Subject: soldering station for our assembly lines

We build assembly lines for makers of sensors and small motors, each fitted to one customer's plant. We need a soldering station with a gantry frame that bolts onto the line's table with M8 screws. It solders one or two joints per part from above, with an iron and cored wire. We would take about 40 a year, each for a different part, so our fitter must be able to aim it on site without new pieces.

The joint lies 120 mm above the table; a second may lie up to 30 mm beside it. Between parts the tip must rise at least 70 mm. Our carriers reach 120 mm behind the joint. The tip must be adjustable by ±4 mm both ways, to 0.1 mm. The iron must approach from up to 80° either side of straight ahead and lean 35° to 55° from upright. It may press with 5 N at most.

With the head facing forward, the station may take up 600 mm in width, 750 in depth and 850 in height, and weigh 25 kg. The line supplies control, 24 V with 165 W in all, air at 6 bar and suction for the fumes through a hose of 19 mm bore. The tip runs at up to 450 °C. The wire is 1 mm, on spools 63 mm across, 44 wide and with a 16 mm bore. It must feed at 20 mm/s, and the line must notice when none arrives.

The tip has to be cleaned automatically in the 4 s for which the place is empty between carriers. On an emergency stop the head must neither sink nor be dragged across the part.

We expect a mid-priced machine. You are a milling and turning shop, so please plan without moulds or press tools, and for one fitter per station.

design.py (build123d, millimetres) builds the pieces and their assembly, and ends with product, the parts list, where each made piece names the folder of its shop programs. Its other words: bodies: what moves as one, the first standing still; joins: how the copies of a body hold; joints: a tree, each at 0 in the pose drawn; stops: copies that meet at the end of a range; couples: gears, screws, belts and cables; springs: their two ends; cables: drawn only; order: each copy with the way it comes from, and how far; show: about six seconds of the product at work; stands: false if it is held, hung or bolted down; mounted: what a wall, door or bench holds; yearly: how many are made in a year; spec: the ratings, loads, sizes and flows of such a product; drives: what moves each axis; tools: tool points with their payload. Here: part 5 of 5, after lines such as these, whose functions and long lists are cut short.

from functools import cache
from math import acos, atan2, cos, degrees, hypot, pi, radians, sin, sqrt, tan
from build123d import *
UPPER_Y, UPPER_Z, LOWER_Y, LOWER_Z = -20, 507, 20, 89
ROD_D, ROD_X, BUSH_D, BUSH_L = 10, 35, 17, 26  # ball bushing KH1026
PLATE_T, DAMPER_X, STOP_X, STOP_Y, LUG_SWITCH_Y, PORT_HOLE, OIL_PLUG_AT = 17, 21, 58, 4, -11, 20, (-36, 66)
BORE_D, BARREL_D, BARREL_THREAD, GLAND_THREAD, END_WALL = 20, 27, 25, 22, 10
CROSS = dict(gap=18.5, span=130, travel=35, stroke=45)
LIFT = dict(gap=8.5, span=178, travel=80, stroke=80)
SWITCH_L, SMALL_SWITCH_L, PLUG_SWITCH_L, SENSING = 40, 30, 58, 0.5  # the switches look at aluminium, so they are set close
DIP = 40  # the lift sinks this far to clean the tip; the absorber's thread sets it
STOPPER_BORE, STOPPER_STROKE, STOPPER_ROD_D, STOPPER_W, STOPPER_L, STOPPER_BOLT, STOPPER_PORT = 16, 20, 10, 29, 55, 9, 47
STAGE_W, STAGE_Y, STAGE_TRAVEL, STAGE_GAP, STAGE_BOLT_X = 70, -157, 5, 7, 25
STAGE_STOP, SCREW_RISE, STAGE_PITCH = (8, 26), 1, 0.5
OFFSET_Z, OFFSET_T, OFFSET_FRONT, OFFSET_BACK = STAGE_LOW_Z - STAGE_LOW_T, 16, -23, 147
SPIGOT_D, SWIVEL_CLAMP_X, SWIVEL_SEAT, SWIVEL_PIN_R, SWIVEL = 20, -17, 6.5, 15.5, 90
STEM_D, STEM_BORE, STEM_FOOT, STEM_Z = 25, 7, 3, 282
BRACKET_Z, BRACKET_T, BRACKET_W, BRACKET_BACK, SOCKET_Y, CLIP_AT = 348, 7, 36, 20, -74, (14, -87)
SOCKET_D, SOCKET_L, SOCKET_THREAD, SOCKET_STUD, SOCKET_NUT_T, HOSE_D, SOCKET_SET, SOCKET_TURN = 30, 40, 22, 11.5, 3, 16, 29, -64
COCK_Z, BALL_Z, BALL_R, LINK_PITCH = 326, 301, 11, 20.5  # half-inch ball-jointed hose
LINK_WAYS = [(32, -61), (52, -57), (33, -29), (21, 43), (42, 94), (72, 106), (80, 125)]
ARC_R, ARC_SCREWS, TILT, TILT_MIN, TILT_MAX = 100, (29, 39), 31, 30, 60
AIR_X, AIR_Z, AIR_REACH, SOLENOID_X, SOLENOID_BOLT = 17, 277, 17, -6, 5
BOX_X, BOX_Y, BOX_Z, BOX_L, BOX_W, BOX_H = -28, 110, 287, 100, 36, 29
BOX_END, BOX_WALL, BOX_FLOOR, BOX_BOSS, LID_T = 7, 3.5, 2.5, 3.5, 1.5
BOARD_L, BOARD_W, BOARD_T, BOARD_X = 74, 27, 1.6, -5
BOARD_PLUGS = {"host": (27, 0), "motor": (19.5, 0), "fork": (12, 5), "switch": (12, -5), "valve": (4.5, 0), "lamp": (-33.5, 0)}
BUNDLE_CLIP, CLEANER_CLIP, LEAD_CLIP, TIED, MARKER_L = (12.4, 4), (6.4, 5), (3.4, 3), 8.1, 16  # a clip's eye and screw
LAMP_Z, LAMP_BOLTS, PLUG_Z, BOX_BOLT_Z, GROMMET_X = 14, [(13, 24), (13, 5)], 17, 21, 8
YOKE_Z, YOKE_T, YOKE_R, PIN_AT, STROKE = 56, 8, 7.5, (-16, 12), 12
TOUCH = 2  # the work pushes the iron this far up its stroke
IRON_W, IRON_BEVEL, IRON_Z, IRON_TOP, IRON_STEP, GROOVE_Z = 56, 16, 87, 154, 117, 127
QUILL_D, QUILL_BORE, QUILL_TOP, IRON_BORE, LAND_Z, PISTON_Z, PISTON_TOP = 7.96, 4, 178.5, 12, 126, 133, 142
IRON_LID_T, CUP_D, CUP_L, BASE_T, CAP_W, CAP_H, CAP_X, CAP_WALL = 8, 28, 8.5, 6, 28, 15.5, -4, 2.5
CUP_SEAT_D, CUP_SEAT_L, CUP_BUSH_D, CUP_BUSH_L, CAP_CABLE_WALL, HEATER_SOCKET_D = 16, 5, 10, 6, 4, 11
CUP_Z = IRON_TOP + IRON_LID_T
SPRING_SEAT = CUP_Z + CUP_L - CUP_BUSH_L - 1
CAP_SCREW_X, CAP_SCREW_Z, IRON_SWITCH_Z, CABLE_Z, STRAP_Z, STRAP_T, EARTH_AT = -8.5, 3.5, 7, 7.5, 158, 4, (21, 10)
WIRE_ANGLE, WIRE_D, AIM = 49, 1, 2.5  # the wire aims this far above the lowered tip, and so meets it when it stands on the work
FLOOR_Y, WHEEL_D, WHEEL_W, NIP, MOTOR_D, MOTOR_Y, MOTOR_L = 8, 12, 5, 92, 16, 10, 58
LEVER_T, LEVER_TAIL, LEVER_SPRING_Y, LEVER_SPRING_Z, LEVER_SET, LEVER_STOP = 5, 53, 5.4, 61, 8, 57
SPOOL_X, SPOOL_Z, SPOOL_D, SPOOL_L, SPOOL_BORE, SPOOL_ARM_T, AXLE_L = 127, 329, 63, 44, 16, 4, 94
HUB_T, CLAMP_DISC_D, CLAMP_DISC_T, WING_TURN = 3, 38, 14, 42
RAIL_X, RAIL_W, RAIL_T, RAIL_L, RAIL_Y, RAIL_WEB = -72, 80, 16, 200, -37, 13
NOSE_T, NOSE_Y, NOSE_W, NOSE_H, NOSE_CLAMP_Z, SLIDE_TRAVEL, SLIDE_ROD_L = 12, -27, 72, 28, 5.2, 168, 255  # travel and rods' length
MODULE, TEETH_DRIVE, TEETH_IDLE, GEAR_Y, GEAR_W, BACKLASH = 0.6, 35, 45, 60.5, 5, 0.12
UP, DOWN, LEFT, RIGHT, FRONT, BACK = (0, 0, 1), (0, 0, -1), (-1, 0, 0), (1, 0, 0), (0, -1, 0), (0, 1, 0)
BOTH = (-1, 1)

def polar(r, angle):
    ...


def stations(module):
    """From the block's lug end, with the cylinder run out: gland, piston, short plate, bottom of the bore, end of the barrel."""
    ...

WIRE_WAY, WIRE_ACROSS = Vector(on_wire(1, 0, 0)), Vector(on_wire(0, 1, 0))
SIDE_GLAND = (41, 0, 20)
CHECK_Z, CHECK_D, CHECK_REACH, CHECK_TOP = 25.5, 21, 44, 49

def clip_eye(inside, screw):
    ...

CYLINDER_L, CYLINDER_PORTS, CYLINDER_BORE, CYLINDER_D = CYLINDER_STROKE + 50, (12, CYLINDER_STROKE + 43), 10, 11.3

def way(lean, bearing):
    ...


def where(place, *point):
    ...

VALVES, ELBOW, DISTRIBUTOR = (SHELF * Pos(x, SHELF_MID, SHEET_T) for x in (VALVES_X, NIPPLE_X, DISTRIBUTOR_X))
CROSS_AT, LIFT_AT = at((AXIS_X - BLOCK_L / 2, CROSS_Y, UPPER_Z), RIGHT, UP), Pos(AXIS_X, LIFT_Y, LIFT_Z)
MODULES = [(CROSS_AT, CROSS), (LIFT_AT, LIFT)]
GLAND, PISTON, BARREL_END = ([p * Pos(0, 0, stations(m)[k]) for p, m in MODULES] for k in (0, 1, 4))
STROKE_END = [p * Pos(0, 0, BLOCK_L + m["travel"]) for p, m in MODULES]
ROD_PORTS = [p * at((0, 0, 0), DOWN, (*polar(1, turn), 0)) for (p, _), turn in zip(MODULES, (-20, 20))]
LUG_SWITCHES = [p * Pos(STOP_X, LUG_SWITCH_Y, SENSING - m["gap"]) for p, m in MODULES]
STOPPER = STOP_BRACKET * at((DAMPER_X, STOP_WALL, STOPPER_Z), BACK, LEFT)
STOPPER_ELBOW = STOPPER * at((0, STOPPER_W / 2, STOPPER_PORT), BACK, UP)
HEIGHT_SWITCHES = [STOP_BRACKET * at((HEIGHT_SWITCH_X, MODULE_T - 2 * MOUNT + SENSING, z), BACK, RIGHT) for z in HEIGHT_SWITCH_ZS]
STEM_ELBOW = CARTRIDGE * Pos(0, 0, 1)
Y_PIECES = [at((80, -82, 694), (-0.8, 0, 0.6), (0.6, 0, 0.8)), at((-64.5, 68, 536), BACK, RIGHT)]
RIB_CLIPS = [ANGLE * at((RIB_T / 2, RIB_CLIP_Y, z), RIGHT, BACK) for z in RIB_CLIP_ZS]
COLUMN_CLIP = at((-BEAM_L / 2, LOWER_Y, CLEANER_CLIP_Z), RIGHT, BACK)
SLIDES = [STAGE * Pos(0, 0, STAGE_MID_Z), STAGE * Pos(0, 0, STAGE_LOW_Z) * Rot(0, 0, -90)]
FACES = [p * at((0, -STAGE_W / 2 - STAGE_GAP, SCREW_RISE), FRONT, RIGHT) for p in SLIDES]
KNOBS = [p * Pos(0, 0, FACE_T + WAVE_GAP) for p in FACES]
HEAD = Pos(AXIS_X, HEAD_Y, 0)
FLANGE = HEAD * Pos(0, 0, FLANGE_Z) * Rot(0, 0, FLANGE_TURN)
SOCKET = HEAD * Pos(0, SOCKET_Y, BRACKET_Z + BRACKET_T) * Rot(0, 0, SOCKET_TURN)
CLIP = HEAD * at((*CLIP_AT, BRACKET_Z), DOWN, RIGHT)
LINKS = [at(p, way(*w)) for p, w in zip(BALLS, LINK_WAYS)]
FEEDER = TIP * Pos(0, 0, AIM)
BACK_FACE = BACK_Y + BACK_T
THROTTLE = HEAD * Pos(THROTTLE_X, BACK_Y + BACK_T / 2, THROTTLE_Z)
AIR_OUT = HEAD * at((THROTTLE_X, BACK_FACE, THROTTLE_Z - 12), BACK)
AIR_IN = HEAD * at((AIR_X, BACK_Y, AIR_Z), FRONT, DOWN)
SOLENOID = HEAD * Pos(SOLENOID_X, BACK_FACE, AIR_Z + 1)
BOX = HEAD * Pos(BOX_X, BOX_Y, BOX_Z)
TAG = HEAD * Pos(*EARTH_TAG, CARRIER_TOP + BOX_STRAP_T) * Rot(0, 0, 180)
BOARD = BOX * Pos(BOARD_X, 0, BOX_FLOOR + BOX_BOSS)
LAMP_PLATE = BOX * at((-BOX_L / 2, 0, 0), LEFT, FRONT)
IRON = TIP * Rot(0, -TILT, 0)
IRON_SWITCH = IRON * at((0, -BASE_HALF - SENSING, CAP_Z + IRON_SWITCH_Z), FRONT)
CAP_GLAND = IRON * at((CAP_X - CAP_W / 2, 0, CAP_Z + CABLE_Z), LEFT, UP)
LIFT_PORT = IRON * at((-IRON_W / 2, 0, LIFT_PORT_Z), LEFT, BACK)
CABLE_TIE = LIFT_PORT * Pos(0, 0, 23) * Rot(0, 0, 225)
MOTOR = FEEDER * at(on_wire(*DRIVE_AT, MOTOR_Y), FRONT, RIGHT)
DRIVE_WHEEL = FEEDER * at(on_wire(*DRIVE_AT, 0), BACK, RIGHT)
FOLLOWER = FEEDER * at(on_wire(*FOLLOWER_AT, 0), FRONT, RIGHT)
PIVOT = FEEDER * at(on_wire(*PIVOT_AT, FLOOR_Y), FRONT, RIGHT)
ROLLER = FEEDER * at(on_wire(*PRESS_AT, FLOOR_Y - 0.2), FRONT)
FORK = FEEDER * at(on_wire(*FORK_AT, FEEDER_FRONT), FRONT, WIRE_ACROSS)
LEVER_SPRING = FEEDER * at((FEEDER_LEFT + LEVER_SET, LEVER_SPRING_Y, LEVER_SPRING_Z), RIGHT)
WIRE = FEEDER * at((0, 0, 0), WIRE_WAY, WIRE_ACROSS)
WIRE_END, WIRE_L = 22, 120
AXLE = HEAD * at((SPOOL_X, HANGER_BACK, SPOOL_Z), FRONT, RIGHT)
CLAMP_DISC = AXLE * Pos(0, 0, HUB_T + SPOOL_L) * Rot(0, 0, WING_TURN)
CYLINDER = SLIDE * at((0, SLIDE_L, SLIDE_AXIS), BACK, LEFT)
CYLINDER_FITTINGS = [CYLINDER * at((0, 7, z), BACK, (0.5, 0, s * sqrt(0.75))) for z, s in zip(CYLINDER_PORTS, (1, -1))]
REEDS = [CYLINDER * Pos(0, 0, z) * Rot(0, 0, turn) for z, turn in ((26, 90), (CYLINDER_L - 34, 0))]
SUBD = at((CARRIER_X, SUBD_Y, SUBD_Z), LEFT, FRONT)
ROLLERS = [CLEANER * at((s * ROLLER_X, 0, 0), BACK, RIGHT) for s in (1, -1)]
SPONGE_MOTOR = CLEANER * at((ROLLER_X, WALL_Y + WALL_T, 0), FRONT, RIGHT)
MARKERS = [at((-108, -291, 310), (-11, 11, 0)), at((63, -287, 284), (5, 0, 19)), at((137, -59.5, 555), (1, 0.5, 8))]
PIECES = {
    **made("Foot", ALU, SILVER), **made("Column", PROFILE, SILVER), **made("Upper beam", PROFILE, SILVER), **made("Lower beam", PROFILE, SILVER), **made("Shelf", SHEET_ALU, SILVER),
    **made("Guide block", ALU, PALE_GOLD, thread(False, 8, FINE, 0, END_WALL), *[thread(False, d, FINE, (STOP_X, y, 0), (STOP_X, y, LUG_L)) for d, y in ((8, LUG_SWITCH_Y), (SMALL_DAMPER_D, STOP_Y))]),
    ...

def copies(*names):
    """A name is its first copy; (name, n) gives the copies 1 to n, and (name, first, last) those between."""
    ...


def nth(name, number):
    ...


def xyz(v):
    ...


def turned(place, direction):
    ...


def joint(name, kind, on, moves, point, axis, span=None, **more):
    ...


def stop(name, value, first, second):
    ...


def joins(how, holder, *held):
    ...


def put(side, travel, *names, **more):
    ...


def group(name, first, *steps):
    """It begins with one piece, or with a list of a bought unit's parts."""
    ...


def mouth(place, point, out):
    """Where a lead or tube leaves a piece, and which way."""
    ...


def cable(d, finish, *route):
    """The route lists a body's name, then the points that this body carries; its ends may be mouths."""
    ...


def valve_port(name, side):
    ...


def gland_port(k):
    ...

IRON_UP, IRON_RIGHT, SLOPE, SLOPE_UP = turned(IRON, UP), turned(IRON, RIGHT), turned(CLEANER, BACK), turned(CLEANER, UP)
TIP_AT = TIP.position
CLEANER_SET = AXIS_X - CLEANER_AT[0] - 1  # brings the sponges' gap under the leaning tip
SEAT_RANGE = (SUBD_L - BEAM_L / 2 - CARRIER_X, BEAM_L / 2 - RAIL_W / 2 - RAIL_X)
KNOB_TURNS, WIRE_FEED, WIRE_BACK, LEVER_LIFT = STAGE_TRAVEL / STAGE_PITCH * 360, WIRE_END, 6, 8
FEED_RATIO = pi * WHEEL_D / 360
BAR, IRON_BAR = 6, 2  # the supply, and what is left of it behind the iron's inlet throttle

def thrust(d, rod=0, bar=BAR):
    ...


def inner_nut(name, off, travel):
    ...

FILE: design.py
def cylinder_steps(k, name, along):
    """A slide module, built up from its guide block."""
    title, along, side = name.title(), Vector(along), turned(MODULES[k - 1][0], RIGHT)
    return [
        group(f"{name} gland", nth("Gland", k), put(along, 12, nth("Rod seal", k)), put(along, 12, nth("Gland seal", k))),
        group(f"{name} piston", nth("Piston", k), put(along, 10, nth("Piston seal", k))),
        group(f"{name} cylinder", f"{title} piston rod", put(-along, stations(MODULES[k - 1][1])[1], f"@{name} gland"), put(along, 10, f"@{name} piston"), put(along, 15, nth("Piston screw", k)), put(along, 30, f"{title} barrel")),
        group(f"{name} end", f"{title} stop screw", put(-along, 20, nth("Stop nut", k)), put(-along, 20, f"{title} long plate")),
        group(f"{name} slide", nth("Guide block", k), put(-along, 30, ("Ball bushing", 4 * k - 3, 4 * k - 2)), put(along, 30, ("Ball bushing", 4 * k - 1, 4 * k)),
              put(turned(MODULES[k - 1][0], FRONT), 10, nth("Oil plug", k)), put(along, 20, nth("Small absorber", k)), put(along, 28, nth("Small absorber nut", k)),
              put(along, 75, f"@{name} cylinder"), put(-along, 10, nth("Rod throttle", k)), put(along, 30, nth("End switch", k)), put(along, 25, nth("Switch nut", k)),
              put(along, 30, f"{title} short plate"), put(along, 220, (f"{title} rod", 2)), put(-along, 25, f"@{name} end"),
              put(-side, 25, nth("Rod clamp screw", 4 * k - 3), nth("Rod clamp screw", 4 * k - 1)), put(side, 45, nth("Rod clamp screw", 4 * k - 2), nth("Rod clamp screw", 4 * k))),
    ]


ORDER = [
    *[group(name, nth("Column", k), put(DOWN, 20, nth("Foot", k)), put(DOWN, 40, ("Foot screw", 4 * k - 3, 4 * k))) for k, name in ((1, "left post"), (2, "right post"))],
    group("lower beam", "Lower beam", put(LEFT, 120, "Seat nut"), put(LEFT, 25, nth("Beam screw", 5)), put(RIGHT, 25, nth("Beam screw", 6))),
    group("upper beam", "Upper beam", put(LEFT, 100, ("Cross nut", 2)), put(RIGHT, 100, ("Cross nut", 3, 4)), put(LEFT, 180, "Shelf nut"), put(RIGHT, 140, nth("Shelf nut", 2)),
          put(LEFT, 25, "Beam screw", nth("Beam screw", 3)), put(RIGHT, 25, nth("Beam screw", 2), nth("Beam screw", 4))),
    {"put": ["@left post", "@right post"]}, put(UP, 520, "@lower beam"), put(UP, 120, "@upper beam"), put(UP, 165, "Column clip nut"), put(UP, 15, ("Column cap", 2)),
    put(RIGHT, 10, "Column clip"), put(RIGHT, 15, "Column clip screw"),
    put(BACK, 50, "Shelf"), put(BACK, 70, ("Shelf screw", 2)), put(UP, 80, "Valve terminal", "Suction elbow", "Distributor"), put(DOWN, 15, ("Unit screw", 5)),
    *cylinder_steps(1, "cross", RIGHT), put(FRONT, 30, "@cross slide"), put(FRONT, 55, ("Long plate screw", 2), ("Short plate screw", 2)),
    put(RIGHT, 30, "Shock absorber", "Cross switch", "Cross throttle"), put(RIGHT, 70, "Absorber nut"), put(RIGHT, 45, nth("Switch nut", 3)), put(RIGHT, 10, "Cross switch plug"),
    inner_nut(nth("Absorber nut", 3), LEFT, 10), inner_nut(nth("Switch nut", 4), LEFT, 10),
    put(UP, 20, "Stop bracket"), put(UP, 20, ("Stop bracket screw", 2)), put(BACK, 20, "Stopper cylinder", "Stopper rod"), put(FRONT, 25, ("Stopper screw", 4)), put(UP, 10, "Stopper elbow"),
    put(BACK, 15, ("Height switch", 2)), put(BACK, 25, ("Height switch nut", 2)),
    *cylinder_steps(2, "lift", UP), put(FRONT, 30, "@lift slide"), put(FRONT, 55, ("Block screw", 4)),
    put(UP, 45, nth("Shock absorber", 2), nth("Small absorber", 3)), put(UP, 60, nth("Absorber nut", 2)),
    inner_nut(nth("Absorber nut", 4), DOWN, 25), inner_nut(nth("Small absorber nut", 3), DOWN, 22),
    put(UP, 10, "Check valve bolt", "Check valve body"), put(UP, 10, "Pilot elbow"), put(RIGHT, 30, "Push-in cartridge"), put(RIGHT, 15, "Stem elbow"), put(UP, 30, ("Y connector", 2)),
    put(FRONT, 30, "Angle"), put(FRONT, 80, ("Angle washer", 4)), put(FRONT, 80, ("Lower angle screw", 2), ("Upper angle screw", 2)),
    put(RIGHT, 20, ("Rib clip", 2)), put(RIGHT, 20, ("Rib clip screw", 2)),
    group("stage", "Stage middle", put(LEFT, 80, "Stage bottom"), put(RIGHT, 80, nth("Gib", 2)), put(BACK, 25, ("Gib screw", 4, 6), nth("Lock screw", 2)), put(UP, 15, nth("Stage stop", 2)),
          put(BACK, 85, "Stage top"), put(BACK, 80, "Gib"), put(RIGHT, 25, ("Gib screw", 3), "Lock screw"), put(UP, 15, "Stage stop"),
          *[step for k, side in ((1, FRONT), (2, LEFT)) for step in (
              put(side, 25, nth("Lead screw", k)), put(side, 20, nth("Stage plate", k)), put(side, 15, ("Stage plate screw", 2 * k - 1, 2 * k)),
              put(side, 15, nth("Wave washer", k)), put(side, 15, nth("Knob", k)), put(turned(KNOBS[k - 1], RIGHT), 10, nth("Knob screw", k)))],
          put(DOWN, 20, "Offset plate"), put(DOWN, 30, ("Offset screw", 4))),
    put(DOWN, 30, "@stage"), put(UP, 10, ("Stage washer", 2)), put(UP, 30, ("Stage bolt", 2)),
    group("quill", "Quill", put(IRON_UP, 55, "Iron piston"), put(IRON_UP, 10, "Iron piston seal", in_place="opened")),
    group("yoke", "Yoke", put(IRON_UP, 15, "Yoke pin")), group("cap", "Plug cap", put(-IRON_RIGHT, 10, "Cap gland")), group("base", "Plug base", put(-IRON_UP, 15, ("Base pin", 2))),
    group("iron lid", "Iron lid", put(IRON_UP, 10, "Spring cup"), put(IRON_UP, 10, "Cup bush")),
    group("iron guide", "Iron guide", put(IRON_UP, 15, "Guide seal")),
    group("iron", "Iron housing", put(-IRON_UP, 45, "@iron guide"), put(-IRON_UP, 20, ("Guide screw", 3)), put(IRON_UP, 105, "@quill"),
          put(IRON_UP, 40, "Iron spring"), put(IRON_UP, 10, ("Lid pin", 2)), put(IRON_UP, 30, "@iron lid"), put(IRON_UP, 20, ("Iron lid screw", 4)), put(IRON_UP, 35, "@base"),
          put(FRONT, 20, "Base screw"), put(IRON_UP, 15, "Earth socket", "Heater socket"), put(IRON_UP, 15, "@cap"), put(FRONT, 15, "Cap screw"), put(BACK, 15, nth("Cap screw", 2)),
          put(FRONT, 15, "Switch strap"), put(FRONT, 10, "Strap washer"), put(FRONT, 20, "Switch strap screw"), put(FRONT, 35, "Iron switch"), put(FRONT, 20, "Iron switch nut"),
          put(-IRON_RIGHT, 10, "Iron throttle", "Vent throttle"), put(-IRON_UP, 15, "@yoke"), put(-IRON_UP, 10, "Heat barrier"), put(-IRON_UP, 140, "Heater"), put(IRON_RIGHT, 10, "Yoke screw"),
          put(-IRON_UP, 25, "Tip"), put(-IRON_UP, 50, "Tip sleeve"), put(BACK, 15, "Tilt arm"), put(BACK, 20, ("Arm screw", 2))),
    # the wheel pin takes its first bearing on the bench; the second bearing, and then the wheel, are pressed on with the anvil under the pin's other end
    group("wheel pin", "Wheel pin", put(BACK, 20, "Bearing outer ring", "Bearing inner ring")),
    group("sliding wheel", "Sliding wheel", put(FRONT, 20, "Tyre"), put(FRONT, 10, "Slotted disc")),
    group("lever", "Lever", put(FRONT, 10, "Press roller", "Finger pin"), put(FRONT, 15, "Roller pin")),
    group("feed motor", "Feed motor", put(FRONT, 25, "Feed motor shaft"), put(FRONT, 15, "Drive wheel"), put(turned(DRIVE_WHEEL, RIGHT), 10, "Wheel screw")),
    group("front tube", "Exit guide", put(WIRE_WAY, 45, "Front tube")),
    group("feeder", "Feeder body", put(-WIRE_WAY, 40, "Middle guide"), put(BACK, 40, "@wheel pin"), put(BACK, 20, "Bearing spacer"), put(BACK, 20, nth("Bearing outer ring", 2), nth("Bearing inner ring", 2)),
          put(FRONT, 40, "@sliding wheel"), put(BACK, 40, "@feed motor"), put(WIRE_WAY, 20, "Motor screw"), put(FRONT, 25, "@lever"), put(FRONT, 25, "Pivot bush"),
          put(LEFT, 30, "Lever spring"), put(LEFT, 15, "Pressure screw"), put(LEFT, 10, "Blanking plug"),
          put(-WIRE_ACROSS, 15, "Fork sensor"), put(FRONT, 15, "Fork screw"), put(FRONT, 15, "Feeder cover", "Lever bridge"), put(FRONT, 30, ("Cover screw", 3), "Pivot screw"),
          put(-WIRE_WAY, 40, "@front tube"), put(WIRE_ACROSS, 20, "Exit screw"), put(WIRE_WAY, 20, "Wire passage"), put(WIRE_WAY, 15, "Inlet guide"), put(WIRE_WAY, 125, "Solder wire"),
          put(UP, 15, "Feeder hanger"), put(UP, 25, ("Hanger screw", 2)), group("post", "Post", put(DOWN, 25, "Post nut")), put(UP, 20, "@post"),
          put(BACK, 15, "Spool arm"), put(BACK, 20, ("Spool arm screw", 2)), put(FRONT, 15, "Spool axle"), put(BACK, 10, "Axle nut"), put(FRONT, 90, "Spool hub"),
          put(FRONT, 90, "Spool", "Solder winding"), put(FRONT, 50, "Clamp disc"), put(turned(CLAMP_DISC, RIGHT), 20, "Wing screw")),
    group("lamp plate", "Lamp plate", put(RIGHT, 15, "Lamp")), group("box lid", "Box lid", put(UP, 10, "Box grommet")),
    group("box", "Board box", put(UP, 30, "Head board"), put(UP, 35, ("Board screw", 4)), put(RIGHT, 15, "Head plug"), put(LEFT, 10, "@lamp plate"), put(LEFT, 10, ("Lamp plate screw", 2)),
          put(UP, 10, "@box lid"), put(UP, 10, ("Box lid screw", 4)), put(FRONT, 10, "Box strap"), put(FRONT, 10, ("Box screw", 2)), put(UP, 5, "Earth tag"), put(UP, 10, "Earth screw")),
    group("back plate", "Back plate", put(RIGHT, 10, "Air plug"), put(FRONT, 10, "Air inlet"), put(BACK, 10, "Air outlet"), put(UP, 10, "Lift throttle"), put(BACK, 10, "Solenoid valve"), put(BACK, 20, ("Solenoid screw", 2))),
    group("flange", "Head flange", put(UP, 10, "Swivel pin")),
    group("head", "Head column", put(DOWN, 10, "Column fitting"), put(UP, 100, "Clamp sleeve"), put(RIGHT, 35, "Sleeve screw"), put(UP, 65, "Carrier"), put(UP, 20, ("Carrier screw", 2)),
          put(BACK, 20, "@back plate"), put(BACK, 25, ("Back plate screw", 2)), put(-IRON_RIGHT, 90, "@iron"), put(BACK, 10, ("Tilt washer", 2)), put(BACK, 20, ("Tilt screw", 2)),
          put(UP, 60, "@box"), put(UP, 15, ("Strap screw", 2)), put(RIGHT, 40, "@feeder"), put(RIGHT, 10, "Post washer"), put(RIGHT, 25, "Post screw"),
          put(UP, 35, "Hose bracket"), put(BACK, 15, "Bracket screw"), put(DOWN, 5, "Cable clip"), put(DOWN, 10, "Clip screw"), put(UP, 15, "Hose socket"), put(DOWN, 10, "Socket nut"),
          put(turned(SOCKET, RIGHT), 10, "Hose screw"), put(DOWN, 12, "Cock body", "Cock handle"),
          *[put(way(*LINK_WAYS[k]), 20, nth("Hose link", k + 1)) for k in range(len(LINKS) - 1)], put(way(*LINK_WAYS[-1]), 20, "Nozzle"),
          put(UP, 25, "@flange"), put(turned(FLANGE, RIGHT), 20, "Flange screw")),
    put(DOWN, 25, "@head"), put(UP, 10, "Circlip", in_place="opened"), put(FRONT, 40, "Swivel screw"),
    group("cleaner cylinder", ["Cleaner cylinder", "Cylinder rod"], put(FRONT, 15, nth("Nose nut", 2)), put(FRONT, 15, "Rod spacer"),
          put(turned(REEDS[0], BACK), 15, "Reed switch"), put(turned(CYLINDER, BACK), 15, nth("Reed switch", 2), ("Cleaner throttle", 2)), put(UP, 15, ("Switch band", 2), in_place="opened")),
    group("drive roller", "Drive shaft", put(-SLOPE, 65, "Sponge"), put(-SLOPE, 15, "Grey end driver")),
    group("idle roller", "Idle shaft", put(-SLOPE, 65, nth("Sponge", 2)), put(-SLOPE, 15, "Green end driver")),
    group("cage", "Cage", put(LEFT, 10, "Cage insert")),
    group("plug carrier", "Plug carrier", put(LEFT, 15, "Cleaner socket", "Cleaner plug"), put(RIGHT, 10, ("Socket screw", 2))),
    group("cleaner base", "Cleaner rail", put(FRONT, 10, "Rail cap"), put(DOWN, 20, "Cleaner seat"), put(DOWN, 20, nth("Cleaner seat", 2)), put(DOWN, 20, ("Rail screw", 2)),
          group("cleaner block", "Cleaner block", put(FRONT, 20, ("Plain bush", 2)), put(BACK, 20, ("Plain bush", 3, 4)), put(BACK, 90, "@cleaner cylinder")),
          put(UP, 20, "@cleaner block"), put(UP, 35, ("Cleaner block screw", 4)), put(FRONT, 20, "Nose plate"), put(FRONT, 280, ("Cleaner rod", 2)), put(FRONT, 25, "Spacer screw"),
          put(LEFT, 20, "Nose screw"), put(RIGHT, 20, nth("Nose screw", 2)), put(BACK, 15, ("Stop collar", 2)), put(FRONT, 35, "Cleaner stop"), put(FRONT, 15, "Nose nut")),
    put(FRONT, 200, "@cleaner base"), put(FRONT, 25, ("Seat screw", 2)),
    put(UP, 20, "@plug carrier"), put(UP, 20, "Wedge"), put(UP, 60, ("Wedge screw", 2)),
    group("cleaner wall", "Cleaner wall", put(SLOPE, 15, "Sponge motor", "Sponge motor shaft"), put(-SLOPE, 15, ("Sponge motor screw", 2))),
    put(-SLOPE, 20, "@cleaner wall"), put(-SLOPE, 20, ("Wall screw", 2)), put(-SLOPE, 15, "@drive roller"), put(-SLOPE, 15, "@idle roller"), put(-SLOPE, 75, "@cage"),
    put(SLOPE_UP, 90, "Hood"), put(SLOPE_UP, 10, ("Hood screw", 2)), put(LEFT, 10, "Thumb screw"),
    put(UP, 10, "Cable tie", "Hose tie", in_place="tied"), put(UP, 10, ("Cable marker", 3), in_place="threaded"),
]

BODIES = {
    "frame": copies(("Foot", 2)),
    "cross carriage": copies(("Guide block", 2), ("Ball bushing", 8), "Cross piston rod", "Lift piston rod", ("Piston", 2), ("Piston seal", 2), ("Piston screw", 2), ("Rod throttle", 2),
                             ("End switch", 2), ("Switch nut", 2), ("Block screw", 4), ("Oil plug", 2), ("Small absorber", 2), ("Small absorber nut", 2),
                             "Stop bracket", ("Stop bracket screw", 2), "Stopper cylinder", ("Stopper screw", 4), "Stopper elbow", ("Height switch", 2), ("Height switch nut", 2)),
    "stopper": copies("Stopper rod"),
    "lift carriage": copies("Lift long plate", "Lift short plate", *[nth(n, 2) for n in ("Gland", "Rod seal", "Gland seal", "Stop nut", "Shock absorber", "Absorber nut")], ("Lift rod", 2), ("Rod clamp screw", 5, 8),
                            "Lift barrel", "Lift stop screw", nth("Small absorber", 3), nth("Small absorber nut", 3), nth("Absorber nut", 4), "Check valve bolt", "Check valve body", "Push-in cartridge",
                            "Stem elbow", "Pilot elbow", "Y connector", "Angle", ("Angle washer", 4), ("Lower angle screw", 2), ("Upper angle screw", 2), ("Rib clip", 2), ("Rib clip screw", 2),
                            "Stage top", "Gib", ("Gib screw", 3), "Lock screw", ("Stage washer", 2), ("Stage bolt", 2), "Stage stop", "Stage plate", ("Stage plate screw", 2), "Wave washer"),
    "y knob": copies("Lead screw", "Knob", "Knob screw"),
    "y table": copies("Stage middle", nth("Gib", 2), ("Gib screw", 4, 6), nth("Lock screw", 2), nth("Stage stop", 2), nth("Stage plate", 2), ("Stage plate screw", 3, 4), nth("Wave washer", 2)),
    "x knob": copies(nth("Lead screw", 2), nth("Knob", 2), nth("Knob screw", 2)),
    "x table": copies("Stage bottom", "Offset plate", ("Offset screw", 4), "Swivel screw"),
    "head": copies("Head flange", "Swivel pin", "Circlip", "Head column", "Flange screw", "Column fitting", "Clamp sleeve", "Sleeve screw", "Carrier", ("Carrier screw", 2), "Hose bracket", "Bracket screw",
                   "Cable clip", "Clip screw", "Hose socket", "Hose screw", "Hose tie", "Socket nut", "Cock body", ("Hose link", len(LINKS) - 1), "Nozzle", "Back plate", ("Back plate screw", 2), "Lift throttle",
                   "Air outlet", "Air inlet", "Air plug", "Solenoid valve", ("Solenoid screw", 2), "Box strap", ("Strap screw", 2), ("Box screw", 2), "Earth tag", "Earth screw", "Board box", "Head board", ("Board screw", 4),
                   "Box lid", ("Box lid screw", 4), "Box grommet", "Head plug", "Lamp plate", "Lamp", ("Lamp plate screw", 2), "Post", "Post nut", "Post washer", "Post screw", "Feeder hanger", ("Hanger screw", 2),
                   "Feeder body", "Blanking plug", "Feeder cover", "Lever bridge", ("Cover screw", 3), "Pivot screw", "Pivot bush", "Lever spring", "Pressure screw", "Feed motor", "Motor screw",
                   ("Bearing outer ring", 2), "Bearing spacer", "Fork sensor", "Fork screw", "Exit guide", "Exit screw", "Front tube", "Middle guide", "Wire passage", "Inlet guide", "Spool arm", ("Spool arm screw", 2), "Spool axle",
                   "Axle nut", "Spool hub", "Clamp disc", "Wing screw", nth("Cable marker", 2)),
    "cock handle": copies("Cock handle"),
    "iron": copies("Tilt arm", ("Arm screw", 2), ("Tilt washer", 2), ("Tilt screw", 2), "Iron housing", "Iron guide", ("Guide screw", 3), "Guide seal", "Iron lid", ("Iron lid screw", 4), "Spring cup",
                   "Cup bush", ("Lid pin", 2), "Cable tie", "Cable marker", "Switch strap", "Strap washer", "Switch strap screw", "Iron switch", "Iron switch nut", "Earth socket",
                   "Iron throttle", "Vent throttle", "Iron spring"),
    "quill": copies("Quill", "Iron piston", "Iron piston seal", "Yoke", "Yoke pin", "Yoke screw", "Heat barrier", "Heater", "Tip", "Tip sleeve",
                    "Plug base", ("Base pin", 2), "Base screw", "Heater socket", "Plug cap", ("Cap screw", 2), "Cap gland"),
    "drive wheel": copies("Feed motor shaft", "Drive wheel", "Wheel screw"),
    "wire": copies("Solder wire"),
    "lever": copies("Lever", "Roller pin", "Finger pin"),
    "press roller": copies("Press roller"),
    "sliding wheel": copies("Sliding wheel", "Wheel pin", ("Bearing inner ring", 2), "Tyre", "Slotted disc"),
    "spool": copies("Spool", "Solder winding"),
    "cleaner base": copies(("Cleaner seat", 2), "Seat nut", ("Seat screw", 2), "Cleaner rail", "Rail cap", ("Rail screw", 2), "Cleaner block", ("Cleaner block screw", 4), ("Plain bush", 4),
                           "Cleaner cylinder", ("Cleaner throttle", 2), ("Reed switch", 2), ("Switch band", 2)),
    "cleaner": copies("Cylinder rod", "Rod spacer", "Spacer screw", "Nose plate", ("Cleaner rod", 2), ("Nose screw", 2), ("Stop collar", 2), "Cleaner stop", ("Nose nut", 2), "Plug carrier", "Cleaner socket", "Cleaner plug",
                      ("Socket screw", 2), "Wedge", ("Wedge screw", 2), "Cleaner wall", ("Wall screw", 2), "Sponge motor", ("Sponge motor screw", 2), "Cage", "Cage insert", "Hood", ("Hood screw", 2), "Thumb screw"),
    "drive roller": copies("Sponge motor shaft", "Drive shaft", "Sponge", "Grey end driver"),
    "idle roller": copies("Idle shaft", nth("Sponge", 2), "Green end driver"),
}

AIR, LEAD_GREY, LEAD_BLACK = "black plastic", "#b4b6b4 plastic", "black rubber"
CROSSING, LIFTING, CLEANER_BASE = "cross carriage", "lift carriage", "cleaner base"


def board_plug(name, height=7):
    return mouth(BOARD, (*BOARD_PLUGS[name], BOARD_T + height), UP)


def into_box(name, bearing):
    """Down through the lid's grommet to a plug on the board."""
    x, y = polar(2.6, bearing)
    return mouth(BOX, (GROMMET_X + x, y, BOX_H + 4), UP), board_plug(name)


def cleaner_run(shift):
    """Up from the cleaner's cylinder, behind the frame, in a bow that takes the cleaner's setting."""
    return (-104 - shift, 168, 215), "frame", (-116 - shift, 130, 480)


def in_clip(place, clip, shift=0):
    """Through a P-clip's eye, toward the clip's Y."""
    x, _, z = clip_eye(*clip)
    return [mouth(place, (x + shift, y, z), BACK) for y in (-4, 4)]


def down_rib(shift):
    """In the angle's right bay, where nothing of the lift passes."""
    return [point for clip in RIB_CLIPS for point in in_clip(clip, BUNDLE_CLIP, shift)][::-1]


def through_marker(k):
    return [mouth(MARKERS[k], (0, 0, z), UP) for z in (0, MARKER_L)]


# The lines to the lift rise to it from behind, and are drawn with it up, where their way is longest; as it sinks they bow out over the shelf.
AIR_LINES = [
    cable(4, AIR, "frame", valve_port("cross", 1), (-26, 38, 552), CROSSING, (-46, -6, 570), (-50, -44, 552), mouth(ROD_PORTS[0], (9, 0, 4), RIGHT)),
    cable(4, AIR, "frame", valve_port("cross", -1), (-4, 12, 536), (60, 6, 541), (126, 6, 543), (143, -8, 552), (146, -38, 552), (142, -55, 524), mouth(BARREL_END[0], (0, 0, 34), UP)),
    cable(4, AIR, "frame", valve_port("lift", -1), (-22, 36, 552), (10, 58, 566), (56, 62, 572), LIFTING, (66, 44, 672), (55, 24, 695), (51, -20, 702), (51, -56, 699), mouth(STEM_ELBOW, (10, 0, 16), RIGHT)),
    cable(4, AIR, "frame", valve_port("lift", 1), (-22, 54, 548), (10, 68, 560), (66, 72, 568), LIFTING, (77, 52, 670), (78, 36, 693), (79, 6, 701), (86, -22, 702), (97, -46, 697), (96, -69, 686), mouth(Y_PIECES[0], (0, 0, 4), DOWN)),
    cable(4, AIR, LIFTING, mouth(Y_PIECES[0], (-4, 0, 24), UP), (38, -90, 716), (19, -97, 730), mouth(BARREL_END[1], (8, 0, CHECK_TOP + 14.5), RIGHT)),
    cable(4, AIR, LIFTING, mouth(Y_PIECES[0], (4, 0, 24), UP), (32, -82, 726), (8, -81, 745), (-19, -78, 753), (-42, -68, 742), (-46, -54, 720), (-29, -36, 700), (-2, -17, 688), (14, 0, 668),
          CROSSING, (42, -14, 590), (43, -58, 580), (44, -83, 552), (52, -84, 515), (63, -85, 484), (56, -84, 468), (26, -86, 468), mouth(ROD_PORTS[1], (9, 0, 4), RIGHT)),
    cable(4, AIR, CLEANER_BASE, mouth(CYLINDER_FITTINGS[0], (8, 0, 4), RIGHT), (-88, 130, 150), *cleaner_run(0), (-92, 66, 542), valve_port("cleaner", -1)),
    cable(4, AIR, CLEANER_BASE, mouth(CYLINDER_FITTINGS[1], (8, 0, 4), RIGHT), (-94, 216, 156), *cleaner_run(6), (-96, 126, 526), mouth(Y_PIECES[1], (-4, 0, 24), UP)),
    cable(4, AIR, "frame", valve_port("cleaner", 1), (-64.5, 46, 521), mouth(Y_PIECES[1], (0, 0, 4), DOWN)),
    cable(4, AIR, "frame", mouth(Y_PIECES[1], (4, 0, 24), UP), (-30, 124, 546), (20, 90, 580), CROSSING, (8, 20, 597), mouth(STOPPER_ELBOW, (8, 0, 5.5), RIGHT)),
    cable(4, AIR, "frame", valve_port("head", -1), (-32, 16, 552), (10, 6, 566), (56, -2, 581), LIFTING, (60, -36, 646), (54, -66, 648), (45, -84, 636), (36.5, -100, 627), (24, -124, 623), (17, -135, 621), (6, -148, 614),
          *down_rib(4.1), (12, -152, 526), (27, -150, 486), (34, -162, 460), (31, -192, 441), (13, -227, 425),
          "head", (-5, -259, 417), mouth(HEAD, (0, 0, OFFSET_Z + 3), UP), mouth(HEAD, (0, 0, STEM_Z + 7), UP)),
    cable(4, AIR, "head", mouth(HEAD, (0, 0, STEM_Z - 18), DOWN), (-10, -272, 241), (-1, -263, 229), (7, -255, 241), mouth(AIR_IN, (8, 0, AIR_REACH), RIGHT)),
    cable(4, "red plastic", "head", mouth(SOLENOID, (9, 13, 4), BACK), (0, -198, 294), (13, -204, 320), (12, -214, 340), (-4, -226, 349), mouth(THROTTLE, (12, 0, 4), RIGHT)),
    # like the iron's switch lead and earth lead, it has a loop behind the housing that the tilt draws out
    cable(4, "#2a74c8 plastic", "head", mouth(AIR_OUT, (0, 0, 8), UP), (-46, -196, 329), (-52, -189, 296), "iron", (-76, -176, 269), (-104, -230, 268), mouth(LIFT_PORT, (7.5, 11, 19), RIGHT)),
    cable(HOSE_D, "#a89c9e plastic", "head", mouth(SOCKET, (0, 0, SOCKET_L - 22), UP), mouth(SOCKET, (0, 0, SOCKET_L + 5), UP), (-7, -342, 460), LIFTING, (0, -325, 535), (13, -286, 598), (32, -225, 648),
          (53, -160, 690), (71, -95, 718), (74, -45, 724), (69, -12, 714), (62, 8, 690), (56, 20, 656), "frame", (26, 36, 556), mouth(ELBOW, (0, 0, 42), UP)),
]
LEADS = [
    cable(8, LEAD_BLACK, "frame", gland_port(2), (69, 24, 540), LIFTING, (62, -18, 642), (56, -44, 659), (50, -68, 656), (44.5, -84, 644), (36.5, -100, 633.5), (24.5, -124, 631), (19, -136, 629), (8, -152, 621),
          *down_rib(-2.1), (8, -161, 530), (20, -167, 492), (22, -188, 464), (5, -246, 431),
          "head", (-16, -301, 398), (-27, -305, 369), (-51, -316, 346), "iron", (-80, -320, 326), (-106, -303, 305), mouth(CABLE_TIE, (TIED, 0, 1), UP),
          (-144, -277, 275), (-162, -275, 281), (-170, -274, 301), (-158, -273, 328), "quill", mouth(CAP_GLAND, (0, 0, 6), UP), mouth(CAP_GLAND, (0, 0, -CAP_CABLE_WALL), UP)),
    # the heater's two cores, the thermocouple pair and the tip's earth, from the cable's end to the socket
    *[cable(d, finish, "quill", *[mouth(CAP_GLAND, (*polar(1.6, 90 * k), z), UP) for z in (-CAP_CABLE_WALL, CAP_X - CAP_W / 2 + HEATER_SOCKET_D / 2)])
      for k, (d, finish) in enumerate(((1.6, "white plastic"), (1.3, "brown plastic"), (1.6, "white plastic"), (1.3, "green plastic")))],
    # 700 long, in a loop behind the right post; 680 are taken with the head down, across and swivelled fully
    cable(6, LEAD_GREY, "frame", gland_port(3), (73, 58, 532), (108, 82, 520), (170, 78, 512), (206, 74, 450), (208, 72, 330), (186, 66, 262), (142, 40, 244),
          "head", (104, -80, 274), (88, -136, 298), (74, -159, 304), mouth(BOX, (BOX_L / 2 + 38, 0, PLUG_Z), RIGHT)),
    cable(3, LEAD_GREY, "head", mouth(BOX, (BOX_L / 2 - BOX_END - 2, 0, PLUG_Z), LEFT), board_plug("host")),
    *[cable(1, finish, "head", mouth(LAMP_PLATE, (s * 1.27, LAMP_Z, -5), DOWN), mouth(BOARD, (BOARD_PLUGS["lamp"][0], -s * 1.27, BOARD_T), UP)) for finish, s in (("red plastic", -1), (LEAD_BLACK, 1))],
    cable(3, LEAD_GREY, "iron", mouth(IRON_SWITCH, (0, 0, SMALL_SWITCH_L), UP), (-101, -331, 350), (-90, -333, 341), (-80, -316, 333), (-78, -309, 317), (-88, -305, 305), (-99, -297, 308), *through_marker(0),
          (-124, -262, 304), (-116, -228, 308), "head", (-74, -166, 330), (-50, -164, 346), *into_box("switch", 225)),
    cable(3, LEAD_GREY, "head", mouth(FORK, (5.5, 0, 7), UP), (44, -297, 254), (56, -294, 268), *through_marker(1), (58, -305, 314), (42, -336, 331), (26, -368, 341), *in_clip(CLIP, LEAD_CLIP)[::-1], (13, -320, 343),
          (20, -260, 340), (20, -206, 346), (-4, -180, 350), (-26, -164, 342), *into_box("fork", 135)),
    cable(3, LEAD_GREY, "head", mouth(MOTOR, (0, 0, -MOTOR_L), DOWN), (62, -188, 264), (44, -188, 306), (16, -174, 340), (-10, -165, 344), *into_box("motor", 315)),
    cable(2.5, LEAD_BLACK, "head", mouth(SOLENOID, (13, 5, -8), RIGHT), (22, -216, 272), (24, -200, 290), (16, -190, 322), (10, -180, 342), (-14, -168, 346), *into_box("valve", 45)),
    cable(2, "#8aa52c plastic", "iron", mouth(IRON, (*EARTH_AT, CUP_Z + 3), UP), (-83, -261, 358), (-77, -247, 360), (-68, -228, 354), "head", (-52, -172, 352), (-37, -184, 346), (-45, -211, 339), mouth(TAG, (8, 0, 1.7), RIGHT)),
    cable(3, LEAD_GREY, CROSSING, mouth(LUG_SWITCHES[0], (0, 0, SWITCH_L), UP), (-9, -35, 566), (-6, -10, 574), (16, 0, 580), "frame", (80, 12, 552), gland_port(4)),
    cable(3, LEAD_GREY, CROSSING, mouth(LUG_SWITCHES[1], (0, 0, SWITCH_L), UP), (46, -104, 530), (39.5, -84, 554), (39.5, -62, 570), (48, -30, 568), "frame", (92, 8, 548), gland_port(6)),
    *[cable(3, LEAD_GREY, CROSSING, mouth(p, (0, 0, SMALL_SWITCH_L), UP), (33, -14, z), "frame", (54, y, 548), gland_port(k)) for p, z, y, k in zip(HEIGHT_SWITCHES, (602, 568), (44, 22), (1, 0))],
    cable(3, LEAD_BLACK, "frame", mouth(STROKE_END[0], (DAMPER_X + 22, 0, SENSING + PLUG_SWITCH_L + 18), RIGHT), *through_marker(2), (143, -38, 590), (146, -8, 578), (142, 16, 546), (122, 24, 538), gland_port(8)),
    cable(5, LEAD_GREY, "frame", mouth(VALVES, (32, 12, 7), RIGHT), (8, 72, 482), (40, 92, 496), (120, 84, 496), (142, 56, 494), mouth(DISTRIBUTOR * Pos(-5, 0, 0), SIDE_GLAND, RIGHT)),
    # it hangs from the left post's clip in a loop that swings through the cleaner's stroke
    cable(6, "#55565a plastic", "cleaner", mouth(SUBD, (0, 0, 36), UP), (-128, 44, 178), (-134, 80, 166), (-130, 140, 190), "frame", *in_clip(COLUMN_CLIP, CLEANER_CLIP),
          (-130, 60, 486), (-60, 96, 500), (50, 104, 526), (80, 70, 556), gland_port(5)),
    *[cable(2.5, LEAD_BLACK, CLEANER_BASE, mouth(REEDS[k], (0, 8.3, (13, -7)[k]), (UP, DOWN)[k]), ((-66, 140, 152), (-78, 200, 152))[k], *cleaner_run(-6 - 4 * k), (-50, 116, 512 - 5 * k), (76, 112, 536 - 5 * k), gland_port(7 + 2 * k)) for k in (0, 1)],
    cable(5, "#d09a28 plastic", "cleaner", mouth(SPONGE_MOTOR, (0, 0, -32), DOWN), (-64, 0, 190), (-78, 14, 167), (-83, 44, 162), (-83, 104, 163), (-66, 122, 170), (-46, 100, 182), (-38, 54, 189), mouth(SUBD, (0, 0, -7), DOWN)),

    cable(WIRE_D, "tin", "head", mouth(AXLE, (-26.5, 0, HUB_T + SPOOL_L / 2), FRONT), (93, -274, 314), (100, -272, 298), "wire", where(WIRE, 0, 0, WIRE_END + WIRE_L)),
]

product = {
    "name": "With gantry frame",
    "yearly": 40,
    "pieces": PIECES,
    "bodies": BODIES,
    "joins": [
        *[j for k in (1, 2) for j in (
            *joins("press", nth("Column", k), nth("Column cap", k)), *joins("press", nth("Guide block", k), ("Ball bushing", 4 * k - 3, 4 * k), nth("Oil plug", k)),
            *joins("press", nth("Bearing inner ring", k), "Wheel pin"), *joins("press", "Feeder body", nth("Bearing outer ring", k)),
            *joins("clamp", nth("Cleaner rod", k), "Nose plate", nth("Stop collar", k)),
            *joins("clamp", nth("Switch band", k), "Cleaner cylinder", nth("Reed switch", k)))],
        *[j for slide in ("Cross", "Lift") for plate in ("long", "short") for j in joins("clamp", f"{slide} {plate} plate", (f"{slide} rod", 2))],
        *joins("press", "Check valve body", "Check valve bolt", "Push-in cartridge"),  # the body swivels on the bolt's seals
        *joins("press", "Push-in cartridge", "Stem elbow"), *joins("tie", "Iron throttle", "Cable tie"),
        *joins("press", "Head flange", "Swivel pin"), *joins("clamp", "Head column", "Clamp sleeve"), *joins("glue", "Lamp plate", "Lamp"),
        *joins("snap", "Cock body", "Hose link"), *[j for k in range(1, len(LINKS) - 1) for j in joins("snap", nth("Hose link", k), nth("Hose link", k + 1))],
        *joins("snap", nth("Hose link", len(LINKS) - 1), "Nozzle"), *joins("snap", "Box lid", "Box grommet"),
        *joins("press", "Iron housing", ("Lid pin", 2)), *joins("press", "Spring cup", "Iron lid", "Cup bush"), *joins("press", "Plug base", ("Base pin", 2)),
        *joins("glue", "Quill", "Iron piston"), *joins("press", "Yoke", "Yoke pin"), *joins("press", "Feeder body", "Blanking plug", "Middle guide"), *joins("glue", "Exit guide", "Front tube"),
        *joins("press", "Lever", "Roller pin", "Finger pin"), *joins("press", "Sliding wheel", "Wheel pin"), *joins("glue", "Sliding wheel", "Slotted disc"),
        # thread-locker; on the piston screws and the air plug it also seals
        *joins("glue", "Cross piston rod", "Piston screw", "Guide block"), *joins("glue", "Lift piston rod", nth("Piston screw", 2), nth("Guide block", 2)),
        *joins("glue", "Cross barrel", "Cross short plate"), *joins("glue", "Lift barrel", "Lift short plate"),
        *joins("glue", "Back plate", "Air plug"), *joins("glue", "Stage top", "Stage stop"), *joins("glue", "Stage middle", nth("Stage stop", 2)),
        *joins("press", "Cleaner block", ("Plain bush", 4)),
        *joins("press", "Cleaner rail", "Rail cap"),
        *joins("press", "Cage", "Cage insert"),  # knurled and melted in
        *joins("press", "Drive shaft", "Sponge"), *joins("press", "Idle shaft", nth("Sponge", 2)),
    ],
    "joints": [
        joint("cross", "slide", "frame", "cross carriage", CROSS_AT.position, RIGHT, (0, CROSS["travel"])),
        joint("lift", "slide", "cross carriage", "lift carriage", LIFT_AT.position, UP, (-LIFT["travel"], 0)),
        joint("stopper", "slide", "cross carriage", "stopper", STOPPER.position, FRONT, (0, STOPPER_STROKE)),
        # the stage's dovetails and lead screws run in grease; the lock screws are slackened to set it, and tightened for work
        joint("y knob", "hinge", "lift carriage", "y knob", FACES[0].position, BACK, (-KNOB_TURNS, KNOB_TURNS), holds_by=copies("Wave washer", "Knob")),
        joint("stage y", "slide", "lift carriage", "y table", SLIDES[0].position, FRONT, (-STAGE_TRAVEL, STAGE_TRAVEL)),
        joint("x knob", "hinge", "y table", "x knob", FACES[1].position, RIGHT, (-KNOB_TURNS, KNOB_TURNS), holds_by=copies(nth("Wave washer", 2), nth("Knob", 2))),
        joint("stage x", "slide", "y table", "x table", SLIDES[1].position, LEFT, (-STAGE_TRAVEL, STAGE_TRAVEL)),
        joint("swivel", "hinge", "x table", "head", FLANGE.position, UP, (-SWIVEL, SWIVEL), holds_by=copies("Offset plate", "Head flange")),
        joint("tilt", "hinge", "head", "iron", TIP_AT, FRONT, (TILT_MIN - TILT, TILT_MAX - TILT), holds_by=copies("Tilt arm", "Back plate")),
        joint("iron stroke", "slide", "iron", "quill", where(IRON, 0, 0, IRON_Z), IRON_UP, (0, STROKE)),
        joint("cock", "hinge", "head", "cock handle", where(HEAD, 0, SOCKET_Y, COCK_Z), FRONT, holds_by=copies("Cock body", "Cock handle")),
        # the feed runs without end, both ways; its range and the wire's are one dose up to the tip
        joint("feed", "hinge", "head", "drive wheel", DRIVE_WHEEL.position, FRONT, (-WIRE_BACK / FEED_RATIO, WIRE_FEED / FEED_RATIO)),
        joint("wire", "slide", "head", "wire", where(WIRE, 0, 0, NIP), -WIRE_WAY, (-WIRE_L, WIRE_FEED + 0.3), comes_out=True),
        joint("lever", "hinge", "head", "lever", PIVOT.position, BACK, (0, LEVER_LIFT)),
        joint("press roller", "hinge", "lever", "press roller", ROLLER.position, FRONT),
        joint("sliding wheel", "hinge", "head", "sliding wheel", FOLLOWER.position, FRONT),
        joint("spool", "hinge", "head", "spool", AXLE.position, FRONT),
        joint("cleaner setting", "slide", "frame", "cleaner base", (RAIL_X, 0, LOWER_Z), RIGHT, SEAT_RANGE, holds_by=copies("Cleaner seat", "Lower beam")),
        joint("cleaner slide", "slide", "cleaner base", "cleaner", CYLINDER.position, FRONT, (0, SLIDE_TRAVEL)),
        joint("sponges", "hinge", "cleaner", "drive roller", ROLLERS[0].position, SLOPE),
        joint("idle sponge", "hinge", "cleaner", "idle roller", ROLLERS[1].position, SLOPE),
    ],
    "stops": [
        stop("cross", 0, "Small absorber", "Cross stop screw"), stop("cross", CROSS["travel"], "Guide block", "Shock absorber"),
        stop("lift", 0, nth("Small absorber", 2), "Lift stop screw"), stop("lift", -LIFT["travel"], nth("Guide block", 2), nth("Shock absorber", 2)),
        *[stop("stopper", end, "Stopper rod", "Stopper cylinder") for end in (0, STOPPER_STROKE)],
        *[stop("stage y", s * STAGE_TRAVEL, "Stage middle", "Stage stop") for s in BOTH], *[stop("stage x", s * STAGE_TRAVEL, "Stage bottom", nth("Stage stop", 2)) for s in BOTH],
        *[stop("swivel", s * SWIVEL, "Swivel pin", "Offset plate") for s in BOTH],
        stop("tilt", TILT_MIN - TILT, nth("Tilt screw", 2), "Back plate"), stop("tilt", TILT_MAX - TILT, "Tilt screw", "Back plate"),
        stop("iron stroke", 0, "Iron piston", "Iron guide"), stop("iron stroke", STROKE, "Iron piston", "Iron lid"),
        stop("cleaner setting", SEAT_RANGE[0], "Cleaner plug", "Column"), stop("cleaner setting", SEAT_RANGE[1], "Cleaner rail", nth("Column", 2)),
        stop("cleaner slide", 0, "Cleaner stop", "Cleaner block"), stop("cleaner slide", SLIDE_TRAVEL, "Stop collar", "Cleaner block"),
    ],
    "couples": [
        {"follows": "stage y", "drive": "y knob", "ratio": STAGE_PITCH / 360, "between": copies("Stage middle", "Lead screw")},
        {"follows": "stage x", "drive": "x knob", "ratio": STAGE_PITCH / 360, "between": copies("Stage bottom", nth("Lead screw", 2))},
        {"follows": "wire", "drive": "feed", "between": copies("Solder wire", "Drive wheel"), "friction": True},
        {"follows": "press roller", "drive": "wire", "between": copies("Press roller", "Solder wire"), "friction": True},
        {"follows": "sliding wheel", "drive": "wire", "between": copies("Tyre", "Solder wire"), "friction": True},
        {"follows": "idle sponge", "drive": "sponges", "ratio": -TEETH_DRIVE / TEETH_IDLE, "between": copies("Idle shaft", "Drive shaft")},
    ],
    "springs": [
        {"copy": "Iron spring-1", "from": ["quill", xyz(where(IRON, 0, 0, PISTON_TOP))], "to": ["iron", xyz(where(IRON, 0, 0, SPRING_SEAT))]},
        {"copy": "Lever spring-1", "from": ["head", xyz(LEVER_SPRING.position)], "to": ["lever", xyz(where(FEEDER, LEVER_TAIL, LEVER_SPRING_Y, LEVER_SPRING_Z))]},
    ],
    "drives": [
        {"joint": "cross", "by": copies("Cross barrel", "Piston"), "rated": thrust(BORE_D, ROD_D), "peak": thrust(BORE_D), "speed": 200},
        {"joint": "lift", "by": copies(nth("Piston", 2), "Lift barrel"), "rated": thrust(BORE_D), "peak": thrust(BORE_D), "speed": 250, "brake": True},  # the brake is the piloted check valves, which shut both sides
        {"joint": "stopper", "by": copies("Stopper cylinder", "Stopper rod"), "rated": thrust(STOPPER_BORE) - 20, "peak": thrust(STOPPER_BORE) - 10, "speed": 100},  # less its return spring
        {"joint": "iron stroke", "by": copies("Iron housing", "Iron piston"), "rated": thrust(IRON_BORE, QUILL_D, IRON_BAR), "peak": thrust(IRON_BORE, QUILL_D, IRON_BAR), "speed": 60},
        {"joint": "feed", "by": copies("Feed motor", "Feed motor shaft"), "rated": 0.2, "peak": 0.2, "speed": round(24 / FEED_RATIO)},  # at the head board's limit of 0.15 A
        {"joint": "cleaner slide", "by": copies("Cleaner cylinder", "Cylinder rod"), "rated": thrust(CYLINDER_BORE, 4), "peak": thrust(CYLINDER_BORE), "speed": 200},
        {"joint": "sponges", "by": copies("Sponge motor", "Sponge motor shaft"), "rated": 0.2, "peak": 0.4, "speed": 60},
    ],
    "tools": [{"on": "Tip-1", "at": xyz(TIP_AT), "payload_kg": 0}],
    # Supply: the control rack, which holds the mains, the fuses and the heater's cut-out, through the distributor's two plugs.
    # Round plug, 5 of 7 poles, 10 A each: heater 2, thermocouple 2, the tip's earth 1.
    # Sub-D 25, 24 poles: 24 V and 0 V 2, valve coils 7, head board's signals 7, sponge motor 1, switches 7.
    # The host guards the station. Its two-channel stop circuit cuts the heater, the motors and the valve coils. The lift's valve then centres,
    # its check plate shuts the air in on both sides of the piston, and the lift stays where it is; the check valve on the barrel holds it if a tube bursts.
    # The double-solenoid valves of the cross slide and the cleaner keep their state, so neither slide nor the stopper runs back while the tip is down.
    # The two 3/2 valves in the iron's air are open without current, so a stop lifts the iron.
    # 24 V AC, 6.3 A: heater, with its thermocouple and the tip's earth, through the thick black cable to the socket under the plug cap. The earth lead bonds the iron's lid to the head.
    # 24 V DC, 0.2 A: valve terminal (cross, lift, cleaner slide, head air), through its own lead.
    # 24 V DC, 0.25 A: head board, through the M12 plug. Its DRV8871 takes 5 V logic and drives the feed motor (limited to 0.15 A); its transistor drives the iron's solenoid valve; it passes on the iron switch.
    # 5 V, 40 mA, from the head board's regulator: the feed motor's encoder, the fork sensor and the lamp.
    # 24 V DC, 0.2 A at stall: sponge motor, from an output of the rack, through the Sub-D 15.
    # 24 V DC, 10 mA each: three end switches, two height switches and two reed switches, each with its lead to the distributor and on to an input of the rack.
    # Air, 6 bar: one valve to both sides of each cylinder, throttled at each port, and down the head's column to the solenoid valve that lifts the iron.
    # The air that runs the cleaner out also runs the stopper out. The lift then sinks under full pressure until its middle absorber lands on the stopper's rod,
    # with the tip between the sponges. The cleaner crosses the work's place, so the tip is cleaned while the host changes the work.
    "cables": AIR_LINES + LEADS,
    "order": ORDER,
    "show": [
        {"move": {"cleaner setting": CLEANER_SET}, "seconds": 0.5},  # set by hand, once
        {"move": {"cleaner slide": SLIDE_TRAVEL, "stopper": STOPPER_STROKE}, "seconds": 1},
        {"move": {"lift": -DIP, "sponges": -30}, "seconds": 0.5}, {"move": {"sponges": -66}, "seconds": 0.6, "steady": True}, {"move": {"lift": 0, "sponges": -90}, "seconds": 0.4},
        {"move": {"cleaner slide": 0, "stopper": 0, "iron stroke": STROKE}, "seconds": 1},
        {"move": {"cross": CROSS["travel"]}, "seconds": 0.4}, {"move": {"lift": -LIFT["travel"]}, "seconds": 0.6},
        {"move": {"iron stroke": TOUCH}, "seconds": 0.4}, {"move": {"feed": WIRE_FEED / FEED_RATIO}, "seconds": 1}, {"move": {"feed": 0}, "seconds": 1},
        {"move": {"iron stroke": STROKE, "lift": 0}, "seconds": 0.6}, {"move": {"cross": 0}, "seconds": 0.4},
    ],
    "stands": False,
    "mounted": copies(("Foot", 2)),
    "spec": {
        "grams": 19000,
        "volts": 24, "watts": 165, "hot": {"Tip-1": 450, "Heater-1": 450},
        "flows": [{"of": "air", "bar": 0.02, "in": xyz(where(LINKS[-1], 0, 0, 35)), "out": xyz(where(SOCKET, 0, 0, SOCKET_L - 3)), "open": {"cock": 0}, "shut": {"cock": 90}, "bore": 8},
                  {"of": "air", "bar": BAR, "in": xyz(where(AIR_IN, 0, 0, -2)), "out": xyz(where(HEAD, SOLENOID_X + 9, BACK_FACE - 1, AIR_Z)), "bore": 1.5},
                  {"of": "air", "bar": BAR, "in": xyz(where(THROTTLE, 0, 0, -2)), "out": xyz(where(AIR_OUT, 0, 0, -2)), "bore": 1.5}],
        "loads": [{"on": "Tip-1", "newtons": 5, "way": xyz(UP), "at": xyz(TIP_AT)}, {"on": "Stopper rod-1", "newtons": 200, "way": xyz(DOWN)},
                  *[{"in": barrel, "bar": BAR} for barrel in copies("Cross barrel", "Lift barrel")]],
    },
}
